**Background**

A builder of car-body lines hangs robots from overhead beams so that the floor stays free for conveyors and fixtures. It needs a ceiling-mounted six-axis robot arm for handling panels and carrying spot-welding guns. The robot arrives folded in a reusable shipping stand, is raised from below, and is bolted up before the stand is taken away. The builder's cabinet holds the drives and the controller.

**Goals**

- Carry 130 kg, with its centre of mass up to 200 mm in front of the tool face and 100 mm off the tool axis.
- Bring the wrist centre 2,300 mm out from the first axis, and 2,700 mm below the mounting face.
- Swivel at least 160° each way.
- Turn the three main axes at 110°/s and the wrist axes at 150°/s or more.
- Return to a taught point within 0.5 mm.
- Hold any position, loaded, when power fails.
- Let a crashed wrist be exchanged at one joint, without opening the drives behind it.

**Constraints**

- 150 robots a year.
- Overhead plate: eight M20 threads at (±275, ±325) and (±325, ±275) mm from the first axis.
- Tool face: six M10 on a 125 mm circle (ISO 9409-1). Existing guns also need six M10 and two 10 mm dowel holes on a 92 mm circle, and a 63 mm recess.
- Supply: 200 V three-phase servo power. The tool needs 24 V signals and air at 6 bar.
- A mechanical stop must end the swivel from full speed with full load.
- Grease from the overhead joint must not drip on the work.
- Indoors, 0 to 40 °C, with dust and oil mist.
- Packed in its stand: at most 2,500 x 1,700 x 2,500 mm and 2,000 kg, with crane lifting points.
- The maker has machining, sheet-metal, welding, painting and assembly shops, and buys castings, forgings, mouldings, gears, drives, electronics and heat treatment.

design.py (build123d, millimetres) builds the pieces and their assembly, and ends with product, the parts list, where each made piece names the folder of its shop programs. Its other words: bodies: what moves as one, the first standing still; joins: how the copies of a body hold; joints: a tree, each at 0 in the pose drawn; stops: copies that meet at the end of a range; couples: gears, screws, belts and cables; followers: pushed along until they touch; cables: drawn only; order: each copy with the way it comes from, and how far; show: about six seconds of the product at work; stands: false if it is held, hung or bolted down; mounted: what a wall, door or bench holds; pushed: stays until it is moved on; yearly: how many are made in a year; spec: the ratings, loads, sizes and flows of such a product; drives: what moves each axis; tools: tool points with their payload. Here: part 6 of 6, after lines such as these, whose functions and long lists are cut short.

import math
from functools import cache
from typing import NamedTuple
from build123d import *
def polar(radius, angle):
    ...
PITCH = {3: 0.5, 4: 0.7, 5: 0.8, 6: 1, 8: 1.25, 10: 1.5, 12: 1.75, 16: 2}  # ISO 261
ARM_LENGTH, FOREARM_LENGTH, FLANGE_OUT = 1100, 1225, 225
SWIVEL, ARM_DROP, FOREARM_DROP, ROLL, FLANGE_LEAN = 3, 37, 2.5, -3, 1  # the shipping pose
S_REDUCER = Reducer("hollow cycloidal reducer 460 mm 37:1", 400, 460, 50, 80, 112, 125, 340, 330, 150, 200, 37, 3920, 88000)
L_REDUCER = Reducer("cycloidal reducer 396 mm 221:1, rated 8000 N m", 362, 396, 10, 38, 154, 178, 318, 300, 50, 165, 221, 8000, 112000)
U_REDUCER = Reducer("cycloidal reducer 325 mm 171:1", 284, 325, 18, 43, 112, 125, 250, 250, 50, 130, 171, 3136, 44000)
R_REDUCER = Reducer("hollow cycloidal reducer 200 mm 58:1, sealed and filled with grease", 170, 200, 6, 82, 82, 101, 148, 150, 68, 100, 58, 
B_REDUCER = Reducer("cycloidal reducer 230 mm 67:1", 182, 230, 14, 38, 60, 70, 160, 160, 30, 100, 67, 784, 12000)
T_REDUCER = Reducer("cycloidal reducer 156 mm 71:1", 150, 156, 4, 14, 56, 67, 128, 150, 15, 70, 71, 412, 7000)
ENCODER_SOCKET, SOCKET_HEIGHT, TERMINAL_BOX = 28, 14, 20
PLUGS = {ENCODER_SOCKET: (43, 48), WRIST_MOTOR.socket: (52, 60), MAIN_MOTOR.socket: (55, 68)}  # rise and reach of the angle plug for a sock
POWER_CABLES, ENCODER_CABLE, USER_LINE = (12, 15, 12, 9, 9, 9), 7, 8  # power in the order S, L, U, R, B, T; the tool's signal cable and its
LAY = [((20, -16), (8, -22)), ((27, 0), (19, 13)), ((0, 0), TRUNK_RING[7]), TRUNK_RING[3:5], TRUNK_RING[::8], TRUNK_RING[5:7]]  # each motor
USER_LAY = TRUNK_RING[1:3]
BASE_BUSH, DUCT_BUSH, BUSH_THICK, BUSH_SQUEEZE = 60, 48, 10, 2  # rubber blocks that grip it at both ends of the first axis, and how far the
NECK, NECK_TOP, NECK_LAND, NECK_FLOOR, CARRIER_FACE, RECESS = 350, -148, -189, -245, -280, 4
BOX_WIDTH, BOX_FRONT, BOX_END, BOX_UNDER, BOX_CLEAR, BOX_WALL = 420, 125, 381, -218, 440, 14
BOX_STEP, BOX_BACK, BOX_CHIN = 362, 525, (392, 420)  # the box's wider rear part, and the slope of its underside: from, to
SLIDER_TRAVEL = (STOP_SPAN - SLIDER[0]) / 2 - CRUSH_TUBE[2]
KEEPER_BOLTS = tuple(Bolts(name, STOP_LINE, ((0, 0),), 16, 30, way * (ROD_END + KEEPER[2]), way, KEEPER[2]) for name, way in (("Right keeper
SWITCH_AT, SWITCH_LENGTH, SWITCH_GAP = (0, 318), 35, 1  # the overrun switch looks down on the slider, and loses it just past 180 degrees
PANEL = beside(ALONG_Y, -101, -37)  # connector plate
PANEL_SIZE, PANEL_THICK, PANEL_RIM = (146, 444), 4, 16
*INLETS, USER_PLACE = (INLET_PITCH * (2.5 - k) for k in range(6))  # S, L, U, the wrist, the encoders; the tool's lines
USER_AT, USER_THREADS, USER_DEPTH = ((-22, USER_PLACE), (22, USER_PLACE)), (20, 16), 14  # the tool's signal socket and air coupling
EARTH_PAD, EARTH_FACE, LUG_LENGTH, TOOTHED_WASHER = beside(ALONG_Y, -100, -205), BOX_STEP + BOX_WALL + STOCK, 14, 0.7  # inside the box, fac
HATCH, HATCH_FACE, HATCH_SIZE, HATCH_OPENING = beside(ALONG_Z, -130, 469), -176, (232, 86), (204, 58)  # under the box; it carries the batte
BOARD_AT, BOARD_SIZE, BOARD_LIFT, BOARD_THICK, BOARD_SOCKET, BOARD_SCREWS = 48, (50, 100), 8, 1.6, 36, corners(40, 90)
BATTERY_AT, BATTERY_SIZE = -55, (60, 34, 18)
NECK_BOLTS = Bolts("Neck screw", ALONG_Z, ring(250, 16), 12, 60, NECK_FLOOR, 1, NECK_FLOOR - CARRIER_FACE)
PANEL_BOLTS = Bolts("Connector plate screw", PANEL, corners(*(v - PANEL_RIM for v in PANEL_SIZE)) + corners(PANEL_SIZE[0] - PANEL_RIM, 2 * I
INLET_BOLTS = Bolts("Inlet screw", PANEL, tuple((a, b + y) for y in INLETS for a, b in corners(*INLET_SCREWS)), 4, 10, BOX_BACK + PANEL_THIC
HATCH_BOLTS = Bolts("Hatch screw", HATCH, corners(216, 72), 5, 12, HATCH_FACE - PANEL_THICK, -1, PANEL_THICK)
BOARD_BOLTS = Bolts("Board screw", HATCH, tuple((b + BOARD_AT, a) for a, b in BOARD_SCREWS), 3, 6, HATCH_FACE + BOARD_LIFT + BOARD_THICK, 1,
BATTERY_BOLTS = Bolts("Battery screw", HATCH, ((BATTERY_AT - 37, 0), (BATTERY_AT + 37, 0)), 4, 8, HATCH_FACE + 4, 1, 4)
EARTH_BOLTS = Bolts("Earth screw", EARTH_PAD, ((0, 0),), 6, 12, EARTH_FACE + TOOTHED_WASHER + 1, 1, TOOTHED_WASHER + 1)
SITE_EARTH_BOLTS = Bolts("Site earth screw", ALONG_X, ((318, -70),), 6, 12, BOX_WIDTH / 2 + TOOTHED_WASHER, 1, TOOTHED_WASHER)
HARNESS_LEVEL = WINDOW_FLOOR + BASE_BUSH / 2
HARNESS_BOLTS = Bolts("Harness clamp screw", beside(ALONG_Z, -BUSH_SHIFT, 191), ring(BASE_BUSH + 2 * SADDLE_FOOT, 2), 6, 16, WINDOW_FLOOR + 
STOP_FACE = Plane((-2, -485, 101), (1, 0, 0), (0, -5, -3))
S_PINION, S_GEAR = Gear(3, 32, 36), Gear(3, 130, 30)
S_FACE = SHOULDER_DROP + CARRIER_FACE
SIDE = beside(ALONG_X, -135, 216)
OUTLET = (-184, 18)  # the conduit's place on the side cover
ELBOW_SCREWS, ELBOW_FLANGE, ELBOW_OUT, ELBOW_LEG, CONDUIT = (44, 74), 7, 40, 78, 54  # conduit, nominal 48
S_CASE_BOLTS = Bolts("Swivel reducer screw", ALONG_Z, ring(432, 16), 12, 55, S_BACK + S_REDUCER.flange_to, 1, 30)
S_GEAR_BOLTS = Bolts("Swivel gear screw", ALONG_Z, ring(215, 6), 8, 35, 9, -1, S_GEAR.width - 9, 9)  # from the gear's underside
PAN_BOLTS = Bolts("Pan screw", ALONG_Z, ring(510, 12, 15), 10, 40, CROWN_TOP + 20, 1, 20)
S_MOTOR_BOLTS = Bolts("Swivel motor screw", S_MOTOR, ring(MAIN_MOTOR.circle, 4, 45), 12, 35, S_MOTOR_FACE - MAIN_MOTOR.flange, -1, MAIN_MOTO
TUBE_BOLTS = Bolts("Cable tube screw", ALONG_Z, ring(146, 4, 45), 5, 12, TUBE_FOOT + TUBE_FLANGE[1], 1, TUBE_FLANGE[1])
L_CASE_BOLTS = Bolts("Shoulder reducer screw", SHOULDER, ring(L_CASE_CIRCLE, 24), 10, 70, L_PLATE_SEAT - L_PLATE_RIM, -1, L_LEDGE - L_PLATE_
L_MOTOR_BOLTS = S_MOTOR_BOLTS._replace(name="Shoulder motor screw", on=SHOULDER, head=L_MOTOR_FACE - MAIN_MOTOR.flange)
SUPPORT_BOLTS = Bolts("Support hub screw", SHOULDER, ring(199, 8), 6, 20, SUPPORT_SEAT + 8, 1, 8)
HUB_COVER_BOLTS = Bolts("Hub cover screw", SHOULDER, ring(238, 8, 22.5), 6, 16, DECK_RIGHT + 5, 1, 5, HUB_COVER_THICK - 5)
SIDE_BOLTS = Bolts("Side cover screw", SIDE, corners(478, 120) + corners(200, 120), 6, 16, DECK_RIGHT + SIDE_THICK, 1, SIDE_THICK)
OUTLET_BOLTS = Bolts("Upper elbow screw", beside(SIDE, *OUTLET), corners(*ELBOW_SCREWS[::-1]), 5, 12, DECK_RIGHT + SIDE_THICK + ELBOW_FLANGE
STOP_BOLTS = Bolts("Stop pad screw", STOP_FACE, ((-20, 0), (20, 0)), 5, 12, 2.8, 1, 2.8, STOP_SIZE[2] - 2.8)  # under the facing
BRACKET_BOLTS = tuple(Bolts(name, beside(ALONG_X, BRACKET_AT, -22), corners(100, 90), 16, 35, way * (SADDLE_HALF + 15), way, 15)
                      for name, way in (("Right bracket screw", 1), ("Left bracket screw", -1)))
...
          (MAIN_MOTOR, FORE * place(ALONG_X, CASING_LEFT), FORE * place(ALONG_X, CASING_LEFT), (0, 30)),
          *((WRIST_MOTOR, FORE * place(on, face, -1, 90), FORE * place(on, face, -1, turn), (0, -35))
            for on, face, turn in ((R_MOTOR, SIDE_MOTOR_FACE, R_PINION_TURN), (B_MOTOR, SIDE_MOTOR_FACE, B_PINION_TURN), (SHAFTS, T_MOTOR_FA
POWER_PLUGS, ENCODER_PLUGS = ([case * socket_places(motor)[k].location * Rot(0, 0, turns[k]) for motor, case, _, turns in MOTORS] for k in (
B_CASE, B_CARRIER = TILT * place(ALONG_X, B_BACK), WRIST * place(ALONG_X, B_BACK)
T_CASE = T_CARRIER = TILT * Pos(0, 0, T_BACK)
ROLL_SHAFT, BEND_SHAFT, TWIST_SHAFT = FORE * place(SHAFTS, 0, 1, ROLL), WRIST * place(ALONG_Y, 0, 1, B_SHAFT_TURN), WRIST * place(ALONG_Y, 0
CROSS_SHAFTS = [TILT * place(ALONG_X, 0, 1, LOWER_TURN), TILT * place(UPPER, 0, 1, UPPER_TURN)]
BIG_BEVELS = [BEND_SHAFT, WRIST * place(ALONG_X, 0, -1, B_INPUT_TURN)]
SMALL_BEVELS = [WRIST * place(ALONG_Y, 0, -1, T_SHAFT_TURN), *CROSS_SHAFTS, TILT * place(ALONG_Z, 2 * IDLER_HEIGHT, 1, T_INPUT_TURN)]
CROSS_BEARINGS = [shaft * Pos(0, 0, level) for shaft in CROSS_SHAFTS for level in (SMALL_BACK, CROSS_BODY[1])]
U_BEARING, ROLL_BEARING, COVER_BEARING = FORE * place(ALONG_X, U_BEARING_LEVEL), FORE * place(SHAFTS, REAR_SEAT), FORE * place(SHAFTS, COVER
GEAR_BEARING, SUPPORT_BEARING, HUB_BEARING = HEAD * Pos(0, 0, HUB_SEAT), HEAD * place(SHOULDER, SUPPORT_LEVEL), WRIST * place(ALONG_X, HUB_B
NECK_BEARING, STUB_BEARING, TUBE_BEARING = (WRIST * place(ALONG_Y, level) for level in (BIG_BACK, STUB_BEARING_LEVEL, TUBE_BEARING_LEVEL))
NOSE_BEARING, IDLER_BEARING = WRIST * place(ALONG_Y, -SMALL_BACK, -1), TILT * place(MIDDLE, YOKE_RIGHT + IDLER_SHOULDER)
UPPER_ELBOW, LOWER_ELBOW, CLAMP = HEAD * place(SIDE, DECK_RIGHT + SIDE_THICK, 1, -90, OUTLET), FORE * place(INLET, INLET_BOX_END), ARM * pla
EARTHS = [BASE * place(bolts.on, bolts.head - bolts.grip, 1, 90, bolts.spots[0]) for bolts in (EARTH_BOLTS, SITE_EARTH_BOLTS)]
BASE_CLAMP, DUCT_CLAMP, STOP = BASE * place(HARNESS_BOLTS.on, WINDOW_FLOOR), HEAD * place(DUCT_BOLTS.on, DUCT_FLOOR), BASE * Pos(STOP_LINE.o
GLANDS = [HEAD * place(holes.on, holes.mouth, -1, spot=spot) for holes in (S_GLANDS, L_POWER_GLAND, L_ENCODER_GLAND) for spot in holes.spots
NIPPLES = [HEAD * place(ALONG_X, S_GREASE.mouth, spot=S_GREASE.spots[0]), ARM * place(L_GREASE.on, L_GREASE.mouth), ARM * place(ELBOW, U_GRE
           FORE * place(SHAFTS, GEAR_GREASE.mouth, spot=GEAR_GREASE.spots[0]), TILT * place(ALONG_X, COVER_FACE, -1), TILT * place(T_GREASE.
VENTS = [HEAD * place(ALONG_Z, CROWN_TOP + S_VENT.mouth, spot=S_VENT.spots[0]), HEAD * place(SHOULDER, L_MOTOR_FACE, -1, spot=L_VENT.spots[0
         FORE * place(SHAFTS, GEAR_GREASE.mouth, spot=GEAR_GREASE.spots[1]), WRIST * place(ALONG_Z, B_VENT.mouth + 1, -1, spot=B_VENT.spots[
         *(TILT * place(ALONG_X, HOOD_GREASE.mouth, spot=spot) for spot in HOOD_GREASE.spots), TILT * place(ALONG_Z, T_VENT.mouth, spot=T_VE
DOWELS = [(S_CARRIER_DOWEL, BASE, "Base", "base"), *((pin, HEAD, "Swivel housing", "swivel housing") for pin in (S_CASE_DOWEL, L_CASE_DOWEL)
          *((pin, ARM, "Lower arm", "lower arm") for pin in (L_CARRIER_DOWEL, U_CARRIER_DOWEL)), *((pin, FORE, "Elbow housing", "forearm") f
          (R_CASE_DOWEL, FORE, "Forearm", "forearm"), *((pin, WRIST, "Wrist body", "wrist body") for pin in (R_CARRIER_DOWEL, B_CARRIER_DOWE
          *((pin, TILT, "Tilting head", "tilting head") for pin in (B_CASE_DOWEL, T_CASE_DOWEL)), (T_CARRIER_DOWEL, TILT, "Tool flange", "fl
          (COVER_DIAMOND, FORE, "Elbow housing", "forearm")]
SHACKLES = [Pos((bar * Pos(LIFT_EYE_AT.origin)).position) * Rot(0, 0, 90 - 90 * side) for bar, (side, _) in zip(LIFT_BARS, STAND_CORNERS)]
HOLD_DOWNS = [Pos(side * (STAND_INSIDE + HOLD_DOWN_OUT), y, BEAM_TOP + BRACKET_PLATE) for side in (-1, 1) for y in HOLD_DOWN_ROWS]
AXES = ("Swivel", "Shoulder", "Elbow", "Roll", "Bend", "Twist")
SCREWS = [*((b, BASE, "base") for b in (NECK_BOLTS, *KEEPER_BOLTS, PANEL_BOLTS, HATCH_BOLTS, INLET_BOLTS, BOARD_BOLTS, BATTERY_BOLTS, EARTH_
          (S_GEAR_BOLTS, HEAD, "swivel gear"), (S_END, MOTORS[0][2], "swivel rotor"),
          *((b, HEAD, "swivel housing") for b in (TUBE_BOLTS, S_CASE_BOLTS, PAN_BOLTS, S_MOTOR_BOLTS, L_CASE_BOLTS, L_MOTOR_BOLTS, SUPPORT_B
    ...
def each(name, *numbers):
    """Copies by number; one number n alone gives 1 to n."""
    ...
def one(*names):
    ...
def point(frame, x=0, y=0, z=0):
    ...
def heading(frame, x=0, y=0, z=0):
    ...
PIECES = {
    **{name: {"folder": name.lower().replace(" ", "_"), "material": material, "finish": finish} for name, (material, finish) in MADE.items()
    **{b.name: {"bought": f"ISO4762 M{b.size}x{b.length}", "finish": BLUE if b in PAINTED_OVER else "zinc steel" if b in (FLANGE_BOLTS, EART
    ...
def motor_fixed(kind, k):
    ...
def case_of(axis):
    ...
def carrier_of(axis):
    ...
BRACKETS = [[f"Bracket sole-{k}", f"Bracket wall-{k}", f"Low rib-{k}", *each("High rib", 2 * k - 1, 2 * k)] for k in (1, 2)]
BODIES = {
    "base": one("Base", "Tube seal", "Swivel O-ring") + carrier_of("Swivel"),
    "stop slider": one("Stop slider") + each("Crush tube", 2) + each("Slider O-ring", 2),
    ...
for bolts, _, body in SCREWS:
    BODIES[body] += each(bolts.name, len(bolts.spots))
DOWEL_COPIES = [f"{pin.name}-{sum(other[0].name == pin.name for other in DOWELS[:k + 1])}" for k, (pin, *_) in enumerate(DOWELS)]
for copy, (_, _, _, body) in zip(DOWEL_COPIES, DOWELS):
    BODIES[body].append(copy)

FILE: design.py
PRESSED = [("Neck seal", "Drip pan"), ("Tube seal", "Swivel reducer carrier"), ("Tube O-ring", "Cable tube"), ("Shaft seal", "Elbow housing"), ("Roll seal", "Elbow housing"), ("Bend seal", "Roll shaft"), ("Cover seal", "Gear cover"),
           ("Bend stub seal", "Neck cartridge"), ("Twist stub seal", "Bend stub"), ("Head seal", "Wrist body"), ("Grommet", "Harness lid"),
           ("Support bearing outer", "Lower arm"), ("Head bearing outer", "Wrist body"), ("Idler bearing outer", "Idler"),
           ("Swivel gear bearing inner", "Swivel gear"), ("Shaft bearing inner", "Elbow input gear"), ("Roll shaft bearing inner", "Roll shaft"), ("Cover bearing inner", "Bend shaft"),
           ("Bend tube bearing inner", "Bend shaft"), ("Neck bearing inner", "Bend stub"), ("Stub bearing inner", "Bend stub"), ("Nose bearing inner", "Twist stub"), ("Twist bearing inner", "Twist stub"),
           *((f"Twist bearing inner-{k}", "Twist shaft") for k in (2, 3)), *((f"Cross bearing inner-{k}", f"Cross shaft-{(k + 1) // 2}") for k in (1, 2, 3, 4)),
           *((copy, link) for copy, (_, _, link, _) in zip(DOWEL_COPIES, DOWELS)),
           ("Cover dowel", "Elbow housing"), *((f"Standoff-{k}", "Battery hatch") for k in (1, 2, 3, 4)), *((f"Crush tube-{k}", "Stop slider") for k in (1, 2))]
# Hubs that are pressed on over their keys. The gears are 0.012 tight and go on cold; the sleeves are warmed
KEYED = [("Roll spline", "Roll shaft"), ("Roll gear", "Roll shaft"), ("Bend gear", "Bend shaft"), ("Bend sleeve", "Bend shaft"), ("Twist sleeve", "Twist shaft"), ("Bend bevel gear", "Bend stub"),
         ("Bend bevel gear-2", "Bend input gear"), ("Twist bevel gear", "Twist stub"), ("Twist bevel gear-4", "Twist input gear"), *((gear, f"Cross shaft-{k}") for k in (1, 2) for gear in (f"Twist gear-{k}", f"Twist bevel gear-{k + 1}"))]
# MAG fillet welds
WELDED = [*((f"Bracket wall-{k}", f"Bracket sole-{k}") for k in (1, 2)), *((rib, f"Bracket {plate}-{k}") for k in (1, 2) for rib in BRACKETS[k - 1][2:] for plate in ("wall", "sole")),
          *(pair for k in (1, 2, 3, 4) for pair in ((f"Foot plate-{k}", f"Post-{k}"), (f"Post cap-{k}", f"Post-{k}"), (f"Side rail-{(k + 1) // 2}", f"Post-{k}"),
                                                    (f"End plate-{k}", f"Cross rail-{2 - k % 2}"), (f"Gusset-{k}", f"Cross rail-{2 - k % 2}"), (f"Gusset-{k}", f"End plate-{k}"),
                                                    (f"Hold-down nut-{k}", f"Beam-{(k + 1) // 2}")))]
CLAMPED = [("Shaft coupling", "Wrist motor rotor-3"), ("Shaft coupling", "Twist shaft"), ("Harness clamp", "Base bush"), ("Duct clamp", "Duct bush")]
SNAPPED = [(f"Twist gear circlip-{k}", f"Cross shaft-{k}") for k in (1, 2)]
JOINS = [[*one(*pair), how] for how, pairs in (("press", PRESSED + KEYED), ("weld", WELDED), ("clamp", CLAMPED), ("snap", SNAPPED), ("glue", [("Stop facing", "Stop pad"), ("Stop buffer", "Stop buffer plate")])) for pair in pairs]


def hinge(name, on, moves, frame, axis, span=None):
    return {"name": name, "type": "hinge", "on": on, "moves": moves, "at": point(frame), "axis": heading(frame, *axis), **({"range": span} if span else {})}


def spinner(body, on, frame):
    """A shaft that turns all round about the z of its frame."""
    return hinge(body, on, body, frame, (0, 0, 1))


X, Y, Z = (1, 0, 0), (0, 1, 0), (0, 0, 1)
PLUMB, FOLDED, STRAIGHT = ARM_DROP - 90, ARM_DROP + FOREARM_DROP, 90 - FLANGE_LEAN
STAND_AWAY, UNBOLTED, UNTIED = 3300, {f"hold-down {k}": 360 * HOLD_DOWN_LENGTH / PITCH[16] for k in (1, 2, 3, 4)}, {"tie screw": 16 * 360}
JOINTS = [
    hinge("S", "base", "swivel housing", HEAD * Pos(0, 0, S_FACE - 40), Z, [-180 - SWIVEL, 180 - SWIVEL]),
    hinge("L", "swivel housing", "lower arm", ARM, X, [PLUMB - 76, PLUMB + 60]),
    {**hinge("U", "lower arm", "forearm", FORE * Pos(U_FACE - 40, 0, 0), X, [30 - FOLDED, 270 - FOLDED]), "after": UNTIED},
    hinge("R", "forearm", "wrist body", WRIST * Pos(0, R_FACE + 40, 0), Y, [-360 - ROLL, 360 - ROLL]),
    hinge("B", "wrist body", "tilting head", TILT, X, [STRAIGHT - 130, STRAIGHT + 130]),
    hinge("T", "tilting head", "flange", TILT * Pos(0, 0, T_FACE - 20), Z, [-360, 360]),
    {**hinge("stop slider", "base", "stop slider", STOP, X, [-SLIDER_TRAVEL, SLIDER_TRAVEL]), "type": "slide"},
    {**hinge("tie screw", "lower arm", "tie screw", ARM * place(TIE, TIE_BOLTS.head + 15, -1), Z, [0, UNTIED["tie screw"]]), "type": "screw", "pitch": PITCH[TIE_BOLTS.size], "comes_out": True},
    spinner("swivel gear", "swivel housing", GEAR_BEARING), spinner("swivel rotor", "swivel housing", MOTORS[0][2]),
    spinner("shoulder rotor", "swivel housing", MOTORS[1][2]), spinner("elbow rotor", "forearm", MOTORS[2][2]),
    spinner("roll shaft", "forearm", ROLL_BEARING), spinner("roll rotor", "forearm", MOTORS[3][2]),
    spinner("bend input", "wrist body", B_CARRIER * Pos(0, 0, 30)), spinner("bend shaft", "wrist body", NECK_BEARING),
    spinner("twist input", "tilting head", T_CASE * Pos(0, 0, 15)), spinner("upper cross shaft", "tilting head", CROSS_BEARINGS[3]),
    spinner("idler", "tilting head", IDLER_BEARING), spinner("lower cross shaft", "tilting head", CROSS_BEARINGS[1]),
    spinner("bend motor bearing", "forearm", MOTORS[4][2]), spinner("bend rotor", "bend motor bearing", MOTORS[4][2]),
    spinner("nose balls", "wrist body", NOSE_BEARING), spinner("twist shaft", "nose balls", NOSE_BEARING),
    # The brackets lie on the stand's beams. Once the base is bolted overhead, the four bolts are taken out, and the stand is lowered and carried off; that is drawn as one straight slide
    {"name": "stand", "type": "slide", "on": "base", "moves": "stand", "at": [0, STAND_MIDDLE, BEAM_TOP], "axis": [0, 1, 0], "range": [0, STAND_AWAY], "comes_out": True, "after": UNBOLTED},
    *({**hinge(name, "stand", name, at * Pos(0, 0, -BRACKET_PLATE - BEAM_WALL - WELD_NUT / 2), Z, [0, turns]), "type": "screw", "pitch": PITCH[16], "comes_out": True}
      for (name, turns), at in zip(UNBOLTED.items(), HOLD_DOWNS)),
    *({**hinge(f"shackle {k + 1}", "stand", f"shackle {k + 1}", at, X), "slack": True} for k, at in enumerate(SHACKLES)),
]


def couple(follows, drive, ratio, follower, driver, inside=False):
    return {"follows": follows, "drive": drive, "ratio": ratio, "between": one(follower, driver), **({"unit": True} if inside else {})}


S_STAGE, WRIST_STAGE = S_GEAR.teeth / S_PINION.teeth, WRIST_GEAR.teeth / WRIST_PINION.teeth

COUPLES = [
    couple("swivel gear", "S", S_REDUCER.ratio, "Swivel input gear", "Swivel reducer carrier", True), couple("swivel rotor", "swivel gear", -S_STAGE, "Swivel pinion", "Swivel gear"),
    couple("shoulder rotor", "L", L_REDUCER.ratio, "Shoulder input gear", "Shoulder reducer carrier", True), couple("elbow rotor", "U", -U_REDUCER.ratio, "Elbow input gear", "Elbow reducer carrier", True),
    couple("roll shaft", "R", -R_REDUCER.ratio, "Roll input gear", "Roll reducer carrier", True), couple("roll rotor", "roll shaft", WRIST_STAGE, "Wrist pinion", "Roll gear"),
    couple("bend input", "B", 1 - B_REDUCER.ratio, "Bend input gear", "Bend reducer case", True), couple("bend shaft", "bend input", 1, "Bend bevel gear", "Bend bevel gear-2"),
    couple("bend motor bearing", "R", WRIST_STAGE, "Wrist pinion-2", "Bend gear"), couple("bend rotor", "bend shaft", WRIST_STAGE, "Wrist pinion-2", "Bend gear"),
    couple("twist input", "T", T_REDUCER.ratio, "Twist input gear", "Twist reducer carrier", True), couple("upper cross shaft", "twist input", -1, "Twist bevel gear-3", "Twist bevel gear-4"),
    couple("idler", "upper cross shaft", -CROSS_GEAR.teeth / IDLER.teeth, "Idler", "Twist gear-2"), couple("lower cross shaft", "idler", -IDLER.teeth / CROSS_GEAR.teeth, "Twist gear", "Idler"),
    couple("nose balls", "B", -1, "Twist bevel gear", "Twist bevel gear-2"), couple("twist shaft", "lower cross shaft", -1, "Twist bevel gear", "Twist bevel gear-2"),
]

EFFICIENCY = 0.8


def drive(joint, kind, k, rated, peak, ratio, reducer, speed, coupled=None):
    """The motor's torques through its gearing, but no more than the reducer bears."""
    return {"joint": joint, "by": [f"{kind} motor stator-{k}", f"{kind} motor rotor-{k}"], "rated": round(min(rated * ratio * EFFICIENCY, reducer.rated)),
            "peak": round(min(peak * ratio * EFFICIENCY, 2.5 * reducer.rated)), "speed": speed, "brake": True, **({"with": coupled} if coupled else {})}


# L holds 130 kg level at full reach within the rated torque of both its motor and its reducer, without a balancer; its amplifier holds the motor's peak to 73 N m.
DRIVES = [drive("S", "Main", 1, 28.4, 71, S_REDUCER.ratio * S_STAGE, S_REDUCER, 130), drive("L", "Shoulder", 1, 48, 73, L_REDUCER.ratio, L_REDUCER, 130),
          drive("U", "Main", 2, 28.4, 71, U_REDUCER.ratio, U_REDUCER, 130), drive("R", "Wrist", 1, 11.5, 28.7, R_REDUCER.ratio * WRIST_STAGE, R_REDUCER, 215),
          drive("B", "Wrist", 2, 11.5, 28.7, (B_REDUCER.ratio - 1) * WRIST_STAGE, B_REDUCER, 180, "R"), drive("T", "Wrist", 3, 11.5, 28.7, T_REDUCER.ratio, T_REDUCER, 300, "B")]

CABLE_BEND = 3.1  # bend radius in diameters
INSERT_BACK = BOX_BACK + PANEL_THICK - 14


def stations(body, frame, *spots):
    """Corners of a run, each with the body that carries it; a fourth number is the corner's own bend radius."""
    return [(body, Vector(point(frame, *spot[:3])), *spot[3:]) for spot in spots]


def run(corners, radius):
    """Straights and arcs through the corners, as (body, point, direction)."""
    way = [(corners[0][0], corners[0][1], (corners[1][1] - corners[0][1]).normalized())]
    for (_, last, *_), (body, here, *own), (_, after, *_) in zip(corners, corners[1:], corners[2:]):
        coming, going = (here - last).normalized(), (after - here).normalized()
        angle, bend = coming.get_angle(going), own[0] if own else radius
        if angle < 0.5:
            way.append((body, here, going))
            continue
        start, pivot = here - coming * bend * math.tan(math.radians(angle / 2)), Axis((0, 0, 0), coming.cross(going))
        spoke, count = coming.cross(pivot.direction) * bend, math.ceil(angle / 46)
        way += [(body, start - spoke + spoke.rotate(pivot, angle * k / count), coming.rotate(pivot, angle * k / count)) for k in range(count + 1)]
    return way + [(corners[-1][0], corners[-1][1], (corners[-1][1] - corners[-2][1]).normalized())]


def strand(way, across, up):
    """One cable of a bundle, at a fixed place in its section."""
    side = way[0][2].cross(Vector(Z)).normalized()
    shift, facing, points = side * across + side.cross(way[0][2]) * up, way[0][2], []
    for body, here, direction in way:
        if facing.get_angle(direction) > 0.01:
            shift, facing = shift.rotate(Axis((0, 0, 0), facing.cross(direction)), facing.get_angle(direction)), direction
        points.append((body, here + shift, direction))
    return points


def cable(d, way, finish="black rubber"):
    way = [p for p, after in zip(way, way[1:]) if (after[1] - p[1]).length > 1] + way[-1:]
    return {"d": d, "finish": finish, "through": [[body, [round(v, 2) for v in here], [round(v, 4) for v in direction]] for body, here, direction in way]}


def ahead(end, by):
    return end[0], end[1] + end[2] * by


def into_plug(body, at, socket, lead):
    rise, reach = PLUGS[socket]
    return stations(body, at, (reach + 1 + lead, 0, rise), (reach + 1, 0, rise))


# The harness leaves the connector box by its window and hangs down the first axis in the cable tube. It twists between the bush in the window and the bush in the duct.
# It crosses the deck to the conduit, and is gripped again where it enters the elbow housing and where it leaves it; in between it has a room of its own.
WINDOW = (0, 232, HARNESS_LEVEL)
DOWN_THE_AXIS = stations("base", BASE, WINDOW, (0, 0, HARNESS_LEVEL, 80), (0, 0, CARRIER_FACE + 20)) + stations("swivel housing", HEAD, (0, 0, 275))
OUTLET_Y, INLET_Y, INLET_Z, DUCT_LEVEL = SIDE.origin.Y + OUTLET[0], INLET.origin.Y, INLET.origin.Z, DUCT_FLOOR + DUCT_BUSH / 2
THROUGH_THE_DECK = stations("swivel housing", HEAD, (0, 0, DUCT_LEVEL), (*polar(156, TRUNK_ANGLE), DUCT_LEVEL), (215, 40, 246), (215, OUTLET_Y, 246), (312, OUTLET_Y, 246))
CONDUIT_RUN = (stations("swivel housing", UPPER_ELBOW, (ELBOW_LEG - 24, 0, ELBOW_OUT), (ELBOW_LEG + 50, 0, ELBOW_OUT, 200)) + stations("lower arm", ARM, (ARM_OUTSIDE + 45, 30, -70, 170))
               + stations("lower arm", CLAMP, (-40, 0, CLAMP_OUT), (60, 0, CLAMP_OUT, 200)) + stations("lower arm", ARM, (ARM_OUTSIDE + 50, ARM_LENGTH + 12, 100, 138))
               + stations("forearm", LOWER_ELBOW, (ELBOW_LEG + 215, 0, ELBOW_OUT, 138), (ELBOW_LEG - 24, 0, ELBOW_OUT)))
TO_THE_ELBOW = (DOWN_THE_AXIS + THROUGH_THE_DECK + stations("swivel housing", UPPER_ELBOW, (0, 0, ELBOW_OUT, ELBOW_OUT)) + CONDUIT_RUN
                + stations("forearm", FORE, (INLET_BOX_END + ELBOW_OUT, INLET_Y, INLET_Z, ELBOW_OUT), (HARNESS_EXIT[0], INLET_Y, INLET_Z)))
TRUNK = run(TO_THE_ELBOW + stations("forearm", FORE, (HARNESS_EXIT[0], -75, 62), (*HARNESS_EXIT, 62), (*HARNESS_EXIT, LID_TOP + 6)), 46)
USER_TRUNK = run(TO_THE_ELBOW + stations("forearm", FORE, (HARNESS_EXIT[0], -175, -97.5)), 46)
# The last run of each motor's power and encoder cable: how far it goes straight on from the bundle, its corners, and its straight into the plug
TAILS = [((67, [(-85, 107, 208), (-85, 107, 52)], 61), (53, [(-45, 112, 222), (-45, 112, 34)], 41)),
         ((75, [(-20, -168, 249), (-214, -168, 249)], 47), (85, [(20, -225, 247), (-178, -225, 247), (-178, -225, 112), (-245, -225, 112)], 41)),
         ((45, [], 41), (20, [(-75, 50, 155)], 41)),
         ((30, [(110, 115, 155)], 41), (35, [(140, 120, 135), (85, 260, 75)], 41)),
         ((35, [(-30, 155, 125)], 41), (25, [(-135, 195, 125), (-185, 260, 75)], 41)),
         ((50, [(65, 170, 130)], 41), (50, [(60, 170, 170), (-50, 340, 75)], 41))]
# In the connector box every line lies in a loop, so that the plate comes 150 mm off its seat with all of them on. The trunk goes round to the right, the power cables of S and L to the left
BOX_MIDDLE, INLET_X, USER_X = PANEL.origin.Z, [PANEL.origin.X + x for x in INLETS], PANEL.origin.X + USER_PLACE
TRUNK_LOOP = run(stations("base", BASE, WINDOW, (0, 300, HARNESS_LEVEL), (135, 300, -86), (135, 445, -98), (65, 445, BOX_MIDDLE)), 46)
POWER_LOOPS = [(312, -133, 411), (295, -150, 428)]  # y across, x along the wall, y back across
ENCODER_POLES, WRIST_POLES = ((8, -24), (8, 24), (8, -8), (-8, 10), (-8, 24), (-8, -20)), (0, 24, -24)  # where the cables meet the inserts that they share


def in_box(d, start, *spots):
    """From a point of a bundle on through these corners, and from the last one straight into its insert."""
    x, _, z = spots[-1]
    return run([ahead(start, 0), ahead(start, 6)] + stations("base", BASE, *spots, (x, INSERT_BACK, z)), CABLE_BEND * d)


def with_trunk(d, lay, x, z):
    """A line's way in the connector box, from the window out: round the trunk's loop, and across to its place on the plate."""
    way = strand(TRUNK_LOOP, -lay[0], lay[1])
    return way[:-1] + in_box(d, way[-1], (x, round((BASE.inverse() * Pos(way[-1][1])).position.Y), BOX_MIDDLE + z))


def power_loop(k):
    (across, up), (front, side, back), level = LAY[k][0], POWER_LOOPS[k], BOX_MIDDLE + 32
    return in_box(POWER_CABLES[k], strand(TRUNK_LOOP, -across, up)[0], (-across, front, HARNESS_LEVEL + up), (side, front, level), (side, back, level), (INLET_X[k], back, level))


def harness_line(d, loop, middle, on, tail):
    """From its place on the connector plate, round its loop, along the bundle, and through the corners of its own last run."""
    start = [(body, here, -direction) for body, here, direction in reversed(loop)]
    return cable(d, start + middle[1:-1] + run([ahead(middle[-1], 0), ahead(middle[-1], on)] + tail, CABLE_BEND * d))


def motor_cable(k, encoder):
    d, socket = (ENCODER_CABLE, ENCODER_SOCKET) if encoder else (POWER_CABLES[k], MOTORS[k][0].socket)
    body, frame, bundle = ("swivel housing", HEAD, run(DOWN_THE_AXIS, 0)) if k < 2 else ("forearm", FORE, TRUNK)
    x, z = (INLET_X[4] + ENCODER_POLES[k][0], ENCODER_POLES[k][1]) if encoder else (INLET_X[k], 0) if k < 3 else (INLET_X[3], WRIST_POLES[k - 3])
    on, spots, lead = TAILS[k][encoder]
    tail = stations(body, frame, *spots) + into_plug(body, (ENCODER_PLUGS if encoder else POWER_PLUGS)[k], socket, lead)
    return harness_line(d, power_loop(k) if k < 2 and not encoder else with_trunk(d, LAY[k][encoder], x, z), strand(bundle, *LAY[k][encoder]), on, tail)


def user_line(k):
    """The tool's signal cable (0) or its air hose (1). A loop under the elbow housing's lid lets that be lifted."""
    x, y = USER_OUTLETS[k].spots[0]
    tail = stations("forearm", FORE, (x, -245, -20), (x, -245, 35), (x, y, 86), (x, y, LID_TOP - FITTING_THREAD))
    return harness_line(USER_LINE, with_trunk(USER_LINE, USER_LAY[k], USER_X, USER_AT[k][0]), strand(USER_TRUNK, *USER_LAY[k]), 32, tail)


def box_lead(*spots, d=4, finish="grey rubber"):
    return cable(d, run(stations("base", BASE, *spots), CABLE_BEND * d), finish)


LUG_X, LUG_Y, LUG_Z = EARTH_PAD.origin.X + LUG_LENGTH, EARTH_BOLTS.head - 0.5, EARTH_PAD.origin.Z
HATCH_X, HATCH_Y, BOARD_FACE, LOW_POLES = HATCH.origin.X, HATCH.origin.Y, HATCH_FACE + BOARD_LIFT + BOARD_THICK, BOX_MIDDLE - 37
BATTERY_X, BOARD_IN_X, BOARD_OUT_X = (HATCH_X + x for x in (BATTERY_AT, BOARD_AT - BOARD_SOCKET, BOARD_AT + BOARD_SOCKET))
CABLES = [motor_cable(k, encoder) for k in range(6) for encoder in (0, 1)] + [
    user_line(0), user_line(1), cable(CONDUIT, run(CONDUIT_RUN, 0), "#26282b plastic"),
    box_lead((BATTERY_X, HATCH_Y, HATCH_FACE + BATTERY_SIZE[2]), (BATTERY_X, HATCH_Y, -145), (BOARD_IN_X, HATCH_Y, -145), (BOARD_IN_X, HATCH_Y, BOARD_FACE)),
    box_lead((BOARD_OUT_X, HATCH_Y, BOARD_FACE), (BOARD_OUT_X, HATCH_Y, -146), (45, HATCH_Y, -146), (45, 436, -146), (INLET_X[4] + 8, 436, LOW_POLES), (INLET_X[4] + 8, INSERT_BACK, LOW_POLES)),
    box_lead((*SWITCH_AT, SWITCH_FACE + SWITCH_LENGTH), (*SWITCH_AT, -84), (45, 365, -116), (45, 405, -118), (INLET_X[4] - 8, 412, -128), (INLET_X[4] - 8, 455, LOW_POLES), (INLET_X[4] - 8, INSERT_BACK, LOW_POLES)),
    box_lead((LUG_X, LUG_Y, LUG_Z), (INLET_X[1], LUG_Y, LUG_Z), (INLET_X[1], 425, LOW_POLES), (INLET_X[1], INSERT_BACK, LOW_POLES), d=7, finish="#9bb520 plastic")]

LEFT, FRONT, DOWN = (-1, 0, 0), (0, -1, 0), (0, 0, -1)


def put(names, frame=None, axis=Z, travel=0):
    names = [names] if isinstance(names, str) else names
    return {"put": [name if name[0] == "@" else one(name)[0] for name in names], **({"from": heading(frame, *axis), "travel": travel} if frame else {})}


def put_by(names, frame, *moves):
    """Along several straight moves, from its place outward."""
    return {**put(names), "path": [[round(v, 3) for v in (frame * Pos(*move)).position - frame.position] for move in moves]}


def group(name, *steps):
    return {"group": name, "steps": list(steps)}


def screw_in(bolts, depth=2):
    """Straight in, from so far above their seats."""
    frame = next(frame for b, frame, _ in SCREWS if b is bolts)
    return put(each(bolts.name, len(bolts.spots)), frame, bolts.on.z_dir * bolts.way, bolts.length + depth)


def screw_in_sideways(bolts, frame, aside):
    """One by one from the middle out, where something stands over them; aside gives the way in to the place above a spot."""
    lift = bolts.on.z_dir * bolts.way * (bolts.length + 2)
    return [put_by(f"{bolts.name}-{k + 1}", frame, tuple(lift), aside(*spot)) for k, spot in sorted(enumerate(bolts.spots), key=lambda pair: abs(pair[1][0]))]


def outward(z, x):
    return x, 0, z


def lengthwise(y, z):
    return 0, math.copysign(90, y), min(z, 0)


def rings(name, k=1):
    return [f"{name} {part}-{k}" for part in ("outer", "inner")]


def reducer_unit(axis):
    return case_of(axis) + carrier_of(axis) + one(f"{axis} input gear")


def motor_steps(k, *more):
    """Motor k with its O-ring, and what goes on its shaft."""
    kind, n = (("Main", 1), ("Shoulder", 1), ("Main", 2), ("Wrist", 1), ("Wrist", 2), ("Wrist", 3))[k]
    o_ring = f"Main motor O-ring-{k + 1}" if k < 3 else f"Wrist motor O-ring-{n}"
    name = f"{AXES[k].lower()} motor"
    return [group(name, put(motor_fixed(kind, n) + [f"{kind} motor rotor-{n}"]), put(o_ring, MOTORS[k][1], Z, 80), *(put(copy, MOTORS[k][1], Z, 80) for copy in more)), put("@" + name, MOTORS[k][1], DOWN, 110)]


def dowels_into(link):
    return [put(copy, frame, pin.on.z_dir * -pin.way, pin.deep + 2) for copy, (pin, frame, into, _) in zip(DOWEL_COPIES, DOWELS) if into == link]


def bevel_steps(axis, n, key):
    """Key and gear onto a stub, from the side of the apex."""
    at = (BIG_BEVELS if axis == "Bend" else SMALL_BEVELS)[n - 1]
    return [put(f"{axis} key-{key}", at, X, 10), put(f"{axis} bevel gear-{n}", at, DOWN, 30)]


def cartridge_steps(k):
    shaft = CROSS_SHAFTS[k - 1]
    return [group(f"cartridge {k}", put(f"Cartridge-{k}"), put(f"Cross shaft-{k}", shaft, Z, 100), put(rings("Cross bearing", 2 * k - 1), shaft, DOWN, 40), put(rings("Cross bearing", 2 * k), shaft, Z, 40),
                  *bevel_steps("Twist", k + 1, 2 * k + 1), put(f"Twist key-{2 * k + 2}", shaft, X, 30), put(f"Twist gear-{k}", shaft, Z, 30),
                  put(f"Twist gear circlip-{k}", shaft, Z, 10), put(f"Twist shim-{k}", shaft, DOWN, 70)),
            put(f"@cartridge {k}", TILT, X, 130)]


def welded_frame(k):
    posts = (2 * k - 1, 2 * k)
    return group(f"side frame {k}", put(f"Side rail-{k}"), *(put(f"Post-{n}", WORLD, way, 30) for n, way in zip(posts, (FRONT, Y))),
                 put(each("Foot plate", *posts), WORLD, DOWN, 20), put(each("Post cap", *posts), WORLD, Z, 20))


def welded_cross(k):
    return group(f"cross frame {k}", put(f"Cross rail-{k}"), put(f"End plate-{k}", WORLD, LEFT, 20), put(f"End plate-{k + 2}", WORLD, X, 20), put(each("Gusset", k, k + 2), WORLD, Z, 150))


def stand_side(k, out):
    """Frame bolts, beam and lifting gear of the left (1) or the right (2) side."""
    inward, bars = tuple(-v for v in out), (2 * k - 1, 2 * k)
    six, eight = range(6 * k - 5, 6 * k + 1), range(8 * k - 7, 8 * k + 1)
    return [put(each("Frame bolt", *six), WORLD, out, 115), put(each("Frame nut", *six), WORLD, inward, 30),
            group(f"beam {k}", put(f"Beam-{k}"), put(each("Hold-down nut", *bars), WORLD, DOWN, 20)), put(f"@beam {k}", WORLD, Z, 30), put(each("Beam screw", *range(4 * k - 3, 4 * k + 1)), WORLD, Z, 22),
            put(each("Lifting bar", *bars), WORLD, out, 80), put(each("Lifting bar washer", *eight), WORLD, inward, 10), put(each("Lifting bar screw", *eight), WORLD, inward, 48),
            *(step for n, way in zip(bars, (FRONT, Y)) for step in (put(f"Shackle bow-{n}", WORLD, way, 100), put(f"Shackle pin-{n}", WORLD, out, 125), put(f"Shackle nut-{n}", WORLD, inward, 30),
                                                                 put(f"Shackle cotter-{n}", WORLD, Z, 40)))]


# Each bearing is pressed by the ring that is tight, and its other ring slides into place
ORDER = [
    # First axis
    put("Swivel housing"), *dowels_into("Swivel housing"),
    group("cable tube", put("Cable tube"), put("Tube O-ring", HEAD, DOWN, 12)), put("@cable tube", HEAD, Z, 260), screw_in(TUBE_BOLTS),
    group("duct clamp", put("Duct clamp"), put("Duct bush", HEAD, DOWN, 50)), put_by("@duct clamp", HEAD, (0, 0, 30), (300, 0, 0)), screw_in(DUCT_BOLTS),
    group("swivel reducer", put(reducer_unit("Swivel")), put("Swivel gear", HEAD, DOWN, 20), screw_in(S_GEAR_BOLTS), put(rings("Swivel gear bearing"), HEAD, DOWN, 25)),
    put("@swivel reducer", HEAD, Z, 240), screw_in(S_CASE_BOLTS), put("Tube seal", HEAD, Z, 30), put("Swivel O-ring", HEAD, Z, 20),
    group("pan", put("Drip pan"), put("Neck seal", HEAD, Z, 20)), put("@pan", HEAD, Z, 30), screw_in(PAN_BOLTS),
    group("base", put("Base"), *dowels_into("Base"), group("stop slider", put("Stop slider"), put("Slider O-ring", BASE, X, 25), put("Slider O-ring-2", BASE, LEFT, 25),
                                                           put("Crush tube", BASE, X, 10), put("Crush tube-2", BASE, LEFT, 10)),
          put("@stop slider", BASE, DOWN, 80), put("Stop rod", BASE, X, BOX_WIDTH + 5),
          *(step for k, (bolts, out) in enumerate(zip(KEEPER_BOLTS, (X, LEFT))) for step in (put(f"Keeper washer-{k + 1}", BASE, out, 10), screw_in(bolts)))),
    put("@base", HEAD, Z, 100), screw_in(NECK_BOLTS), put_by("Overrun switch", BASE, (0, 0, 30), (0, 230, 0)),
    group("harness clamp", put("Harness clamp"), put("Base bush", BASE, DOWN, 62)), put_by("@harness clamp", BASE, (0, -70, 0), (0, 0, 120)), screw_in(HARNESS_BOLTS),
    *(put(f"Earth washer-{k + 1}", at, Z, 160) for k, at in enumerate(EARTHS)), put("Earth lug", BASE, Y, 160), screw_in(EARTH_BOLTS, 150), screw_in(SITE_EARTH_BOLTS),
    group("connector plate", put("Connector plate"), put([*each("Power inlet", 3), "Wrist power inlet", "Encoder inlet", "Tool socket", "Air coupling"], BASE, Y, 20), screw_in(INLET_BOLTS)),
    put("@connector plate", BASE, Y, 150), screw_in(PANEL_BOLTS),
    group("battery hatch", put("Battery hatch"), put(each("Standoff", 4), BASE, DOWN, 15), put(["Battery board", "Battery pack"], BASE, Z, 20), screw_in(BOARD_BOLTS), screw_in(BATTERY_BOLTS)),
    put("@battery hatch", BASE, DOWN, 60), screw_in(HATCH_BOLTS),
    # Shoulder. The arm is lifted in and hung on the support hub, and the reducer comes to it through the drum
    group("lower arm", put("Lower arm"), *dowels_into("Lower arm"), put(rings("Support bearing"), ARM, X, 60), put(["Stop buffer", "Stop buffer plate"], ARM * BUFFER.location, DOWN, 20), screw_in(BUFFER_BOLTS, 50)),
    put("@lower arm", HEAD, DOWN, 400), put("Support hub", HEAD, X, 120), screw_in(SUPPORT_BOLTS),
    group("shoulder reducer", put(reducer_unit("Shoulder")), put("Shoulder O-ring", HEAD, X, 20)), put("@shoulder reducer", HEAD, LEFT, 210), put("Motor plate", HEAD, LEFT, 60), screw_in(L_CASE_BOLTS),
    put_by(each(CHEEK_BOLTS.name, len(CHEEK_BOLTS.spots)), HEAD, (CHEEK_BOLTS.length + 2, 0, 0), (0, *polar(120, 180 - ARM_DROP)), (0, -300, 0)),
    put("Hub cover", HEAD, X, 20), screw_in(HUB_COVER_BOLTS), *motor_steps(1), screw_in(L_MOTOR_BOLTS),
    put("Stop pad", HEAD * STOP_FACE.location, Z, 20), screw_in(STOP_BOLTS), put("Stop facing", HEAD * STOP_FACE.location, Z, 20),
    *motor_steps(0, "Swivel pinion", "Swivel pinion washer", "Swivel pinion screw"), screw_in(S_MOTOR_BOLTS),
    # Elbow
    group("elbow", put("Elbow housing"), *dowels_into("Elbow housing"), put("Shaft seal", FORE, X, 200),
          group("elbow reducer", put(reducer_unit("Elbow")), put(rings("Shaft bearing"), FORE, LEFT, 240)), put("@elbow reducer", FORE, X, 390), screw_in(U_CASE_BOLTS),
          put("Elbow O-ring", FORE, X, 20), put("Roll seal", FORE, Y, 100)),
    put("@elbow", FORE, LEFT, 130), screw_in(BOSS_BOLTS), *motor_steps(2), screw_in(U_MOTOR_BOLTS),
    # Forearm. The roll shaft's bearing and gear are pressed on while its front end is still free for the anvil
    group("roll shaft", put("Roll shaft"), put("Roll key", ROLL_SHAFT, X, 10), put("Roll spline", FORE, FRONT, 50), put("Roll spline O-ring", FORE, Y, 12)),
    put("@roll shaft", FORE, FRONT, 520), put(rings("Roll shaft bearing"), FORE, Y, 90), put(each("Retainer washer", 3), FORE, Y, 10), screw_in(RETAINER_BOLTS),
    put_by("Roll key-2", ROLL_SHAFT, (8, 0, 0), (0, 0, 70)), put("Roll gear", FORE, Y, 80), put("Roll gear set screw", ROLL_SHAFT, X, 10),
    group("forearm", put("Forearm"), *dowels_into("Forearm")), put("@forearm", FORE, FRONT, 660), *screw_in_sideways(ROOT_BOLTS, FORE, outward),
    put(reducer_unit("Roll"), FORE, FRONT, 60), screw_in(R_CASE_BOLTS), put("Roll O-ring", FORE, FRONT, 20),
    group("inner shafts", put("Bend shaft"), put(rings("Bend tube bearing"), WRIST, FRONT, 220), put("Bend sleeve key", BEND_SHAFT, X, 10), put("Bend sleeve", WRIST, FRONT, 40),
          group("twist shaft", put("Twist shaft"), put(rings("Twist bearing", 2), WRIST, FRONT, 190), put("Twist key", TWIST_SHAFT, X, 10), put("Twist sleeve", WRIST, FRONT, 30)),
          put("@twist shaft", WRIST, FRONT, 1280), put(rings("Twist bearing", 3), WRIST, Y, 190)),
    put("@inner shafts", FORE, FRONT, 1280),
    # Gear case behind the elbow
    put("Bend seal", FORE, Y, 100), put_by("Bend key", BEND_SHAFT, (8, 0, 0), (0, 0, 80)), put("Bend gear", FORE, Y, 80), put("Cover dowel", FORE, Y, 15),
    group("gear cover", put("Gear cover"), put("Cover seal", FORE, FRONT, 20)), put("@gear cover", FORE, Y, 70), screw_in(GEAR_COVER_BOLTS),
    put(rings("Cover bearing"), FORE, Y, 110), put(each("Retainer washer", 4, 5, 6), FORE, Y, 100), screw_in(COVER_RETAINER_BOLTS, 90),
    put_by("Twist key-2", TWIST_SHAFT, (8, 0, 0), (0, 0, 90)), *motor_steps(5, "Shaft coupling"), screw_in(WRIST_MOTOR_BOLTS[2]),

    *(step for k in (1, 2) for step in (*motor_steps(k + 2, f"Wrist pinion-{k}", f"Wrist pinion washer-{k}", f"Wrist pinion screw-{k}"), screw_in(WRIST_MOTOR_BOLTS[k - 1]))),
    # The wrist is built on the bench, and its two stubs slide into the sleeves
    group("wrist", put("Wrist body"), *dowels_into("Wrist body"), put(rings("Head bearing"), WRIST, X, 30), put("Head seal", WRIST, X, 20),
          group("neck cartridge", put("Neck cartridge"), put("Bend stub", WRIST, Y, 200), put(rings("Neck bearing"), WRIST, FRONT, 40), put(rings("Stub bearing"), WRIST, Y, 80),
                put("Bend stub seal", WRIST, Y, 70), *bevel_steps("Bend", 1, 2), put("Bend spline O-ring", WRIST, Y, 45), put("Bend shim", WRIST, FRONT, 200)),
          put("@neck cartridge", WRIST, Y, 220), screw_in(NECK_CARTRIDGE_BOLTS),
          group("tilting head", put("Tilting head"), *dowels_into("Tilting head")), put("@tilting head", TILT, Z, 220),
          group("bend reducer", put(reducer_unit("Bend")), put("Bend O-ring", WRIST, X, 50), *bevel_steps("Bend", 2, 3)),
          put("@bend reducer", WRIST, LEFT, 100), *screw_in_sideways(B_OUT_BOLTS, WRIST, lengthwise), put("Round cover", TILT, LEFT, 30), screw_in(B_TOP_BOLTS),
          *screw_in_sideways(B_CASE_BOLTS, TILT, lengthwise),
          group("twist stub", put("Twist stub"), put("Twist key-7", TWIST_SHAFT, X, 10), *(put(copy, WRIST, FRONT, 40) for copy in ("Twist bevel gear", "Nose retainer")),
                put(rings("Nose bearing") + ["Nose bearing balls"], WRIST, FRONT, 20)),
          # The stub's rear bearing is pressed on against an anvil in the open nose
          put("@twist stub", WRIST, FRONT, 380), put(rings("Twist bearing"), WRIST, Y, 60), put("Nose cap", WRIST, FRONT, 30), screw_in(NOSE_BOLTS),
          put("Twist stub seal", WRIST, Y, 50), put("Twist spline O-ring", WRIST, Y, 40),
          *cartridge_steps(1), *cartridge_steps(2), screw_in(CARTRIDGE_BOLTS),
          put("Idler pin", TILT, X, 30), group("idler", put("Idler"), put(rings("Idler bearing"), TILT, X, 20)), put("@idler", TILT, X, 30), put("Idler washer", TILT, X, 10), screw_in(IDLER_BOLTS),
          put("Gear hood", TILT, X, 40), screw_in(HOOD_BOLTS),
          group("twist reducer", put(reducer_unit("Twist")), *bevel_steps("Twist", 4, 8)), put("@twist reducer", TILT, Z, 40), screw_in(T_CASE_BOLTS),
          put("Twist O-ring", TILT, Z, 10), group("tool flange", put("Tool flange"), *dowels_into("Tool flange")), put("@tool flange", TILT, Z, 20), screw_in(FLANGE_BOLTS)),
    put("@wrist", FORE, FRONT, 95), *screw_in_sideways(R_OUT_BOLTS, WRIST, outward),
    # Harness and grease
    *(put(copy, at, Z, 15) for copy, at in zip(("Power gland", "Encoder gland", "Shoulder gland", "Encoder gland-2"), GLANDS)),
    put("Side cover", HEAD, X, 20), screw_in(SIDE_BOLTS), put("Upper conduit elbow", HEAD, X, 20), screw_in(OUTLET_BOLTS), put("Conduit clamp", ARM, X, 20), screw_in(CLAMP_BOLTS),
    put("Inlet bush", FORE, X, 20), put("Lower conduit elbow", FORE, X, 20), screw_in(INLET_ELBOW_BOLTS),
    group("harness lid", put("Harness lid"), put(["Grommet", "Tool socket-2", "Air coupling-2"], FORE, Z, 20)), put("@harness lid", FORE, Z, 30), screw_in(LID_BOLTS),
    put("Hand hole cover", FORE, DOWN, 20), screw_in(HAND_HOLE_BOLTS),
    *(put(f"{'Main' if k < 3 else 'Wrist'} power plug-{k % 3 + 1}", at, Z, 16) for k, at in enumerate(POWER_PLUGS)), *(put(f"Encoder plug-{k + 1}", at, Z, 16) for k, at in enumerate(ENCODER_PLUGS)),
    *(put(f"Grease nipple-{k + 1}", at, Z, 12) for k, at in enumerate(NIPPLES[:-1])), put("Grease nipple-6", NIPPLES[-1], Z, 80),
    put_by("Grease plug", HEAD, (0, 0, 55), (-300, 0, 0)), *(put(f"Grease plug-{k + 2}", at, Z, 12) for k, at in enumerate(VENTS[1:])),
    # Shipping gear
    put("Tie stud", ARM, LEFT, 25), put("Tie post", ARM, LEFT, 25), put("Forearm strap", FORE, LEFT, 30), screw_in(STRAP_BOLTS), screw_in(TIE_BOLTS),
    *(step for k, out in ((1, X), (2, LEFT)) for step in (group(f"bracket {k}", put(BRACKETS[k - 1][0]), put(BRACKETS[k - 1][1], WORLD, Z, 20), put(BRACKETS[k - 1][2:], WORLD, Z, 280)),
                                                          put(f"@bracket {k}", HEAD, out, 30), screw_in(BRACKET_BOLTS[k - 1]))),
    group("stand", welded_frame(1), put("@side frame 1"), welded_cross(1), put("@cross frame 1", WORLD, X, 30), welded_cross(2), put("@cross frame 2", WORLD, X, 30),
          welded_frame(2), put("@side frame 2", WORLD, X, 30), *stand_side(1, LEFT), *stand_side(2, X)),
    put("@stand", WORLD, Y, STAND_AWAY), put(each("Hold-down washer", 4), WORLD, Z, 30), put(each("Hold-down bolt", 4), WORLD, Z, HOLD_DOWN_LENGTH + 5),
]

product = {
    "name": "Ceiling-hung six-axis industrial robot, 130 kg, in its shipping stand",
    "yearly": 150,
    "pieces": PIECES,
    "bodies": BODIES,
    "joins": JOINS,
    "joints": JOINTS,
    "stops": [{"joint": "stop slider", "at": way * SLIDER_TRAVEL, "between": one(f"Crush tube-{k}", "Base")} for k, way in ((1, 1), (2, -1))],
    "followers": [{"joint": "stop slider", "between": one("Stop slider", "Drip pan"), "pushed": True}],
    "couples": COUPLES,
    "drives": DRIVES,
    "tools": [{"on": "Tool flange-1", "at": point(TILT, 0, 0, FLANGE_OUT), "payload_kg": 130}],
    # Supply. The cabinet, which holds the six amplifiers with their breakers, the brake relays and the stop circuit, is left out; its five cables end at the inlets.
    # The stop button and the overrun switch open the amplifiers' contactor and drop the brake relays. Each cable of the harness is a sleeve of fine-stranded ETFE cores, made to twist.
    # It comes with its motor plug on and its far contacts crimped; it is drawn in from the motor's end, and the contacts are clicked into the inlet.
    # Each amplifier limits its current to the peak of its drive. At full speed no motor's own voltage is over 172 V.
    #   Power inlets, one each for S, L and U (two poles of 80 A a phase): 200 V three-phase from the amplifier, earth, and 24 V for the brake.
    #     S and U motor: 4.5 kW, 38 A, for 3 s 95 A on S and 76 A on U; brake 24 V 1.0 A; a 12 mm cable, 4 x 6 + 2 x 0.75 mm2, to the 120 A plug
    #     L motor: 7.5 kW, 79 A, 120 A for 3 s; brake 24 V 1.3 A; a 15 mm cable, 3 x 16 + 3 x 2.5 + 2 x 0.75 mm2, to the 120 A plug
    #   Wrist power inlet (one pole of 40 A a phase): the same for R, B and T.
    #     R, B and T motor: 1.8 kW, 17 A, for 3 s 36, 32 and 27 A; brake 24 V 0.4 A; a 9 mm cable, 4 x 2.5 + 2 x 0.5 mm2, to the 46 A plug
    #   Earth: a 16 mm2 lead from the L inlet bonds the base at a bare pad of the casting; the site's own earth goes on the screw outside the box.
    #     The earth core of each motor cable bonds its motor, and so the housing that carries it.
    #   Tool: 24 V 2 A and signals from the socket on the connector plate, and air at 6 bar from the coupling beside it, run in the trunk to their twins on the elbow housing's lid.
    #   Encoder inlet: 5 V 0.2 A and a serial pair from each amplifier to its encoder, in a screened 7 mm cable; 24 V 15 mA and the signal of the overrun switch, which is on while the slider stands under it.
    #   Battery: 3.6 V, under 1 mA, through the battery board's fuse and diode to the encoder inlet's back-up poles, and from there in a third pair of each encoder cable.
    "cables": CABLES,
    "order": ORDER,
    "show": [{"move": {**UNBOLTED, **UNTIED}, "seconds": 0.3},
             {"move": {"stand": STAND_AWAY}, "seconds": 0.6},
             {"move": {"L": -112, "U": 109, "B": 178}, "seconds": 1.4},
             {"move": {"L": -106, "U": 110, "B": 172, **dict.fromkeys((*UNBOLTED, *UNTIED), 0)}, "seconds": 0.4},
             {"move": {"L": -124, "U": 108, "B": 192}, "seconds": 0.6},
             {"move": {"S": 100, "T": 180}, "seconds": 1.1},
             {"move": {"R": 90, "B": 150, "T": 90}, "seconds": 0.8},
             {"move": {"R": 0, "L": -106, "U": 110, "B": 172}, "seconds": 0.8},
             {"move": {"L": -120, "U": 108, "B": 188}, "seconds": 0.5}],
    "spec": {"grams": 1730000, "volts": 200, "mates": [["Tool flange-1", "PCD 125"]]},
    "stands": False,
    "mounted": ["Base-1"],
}
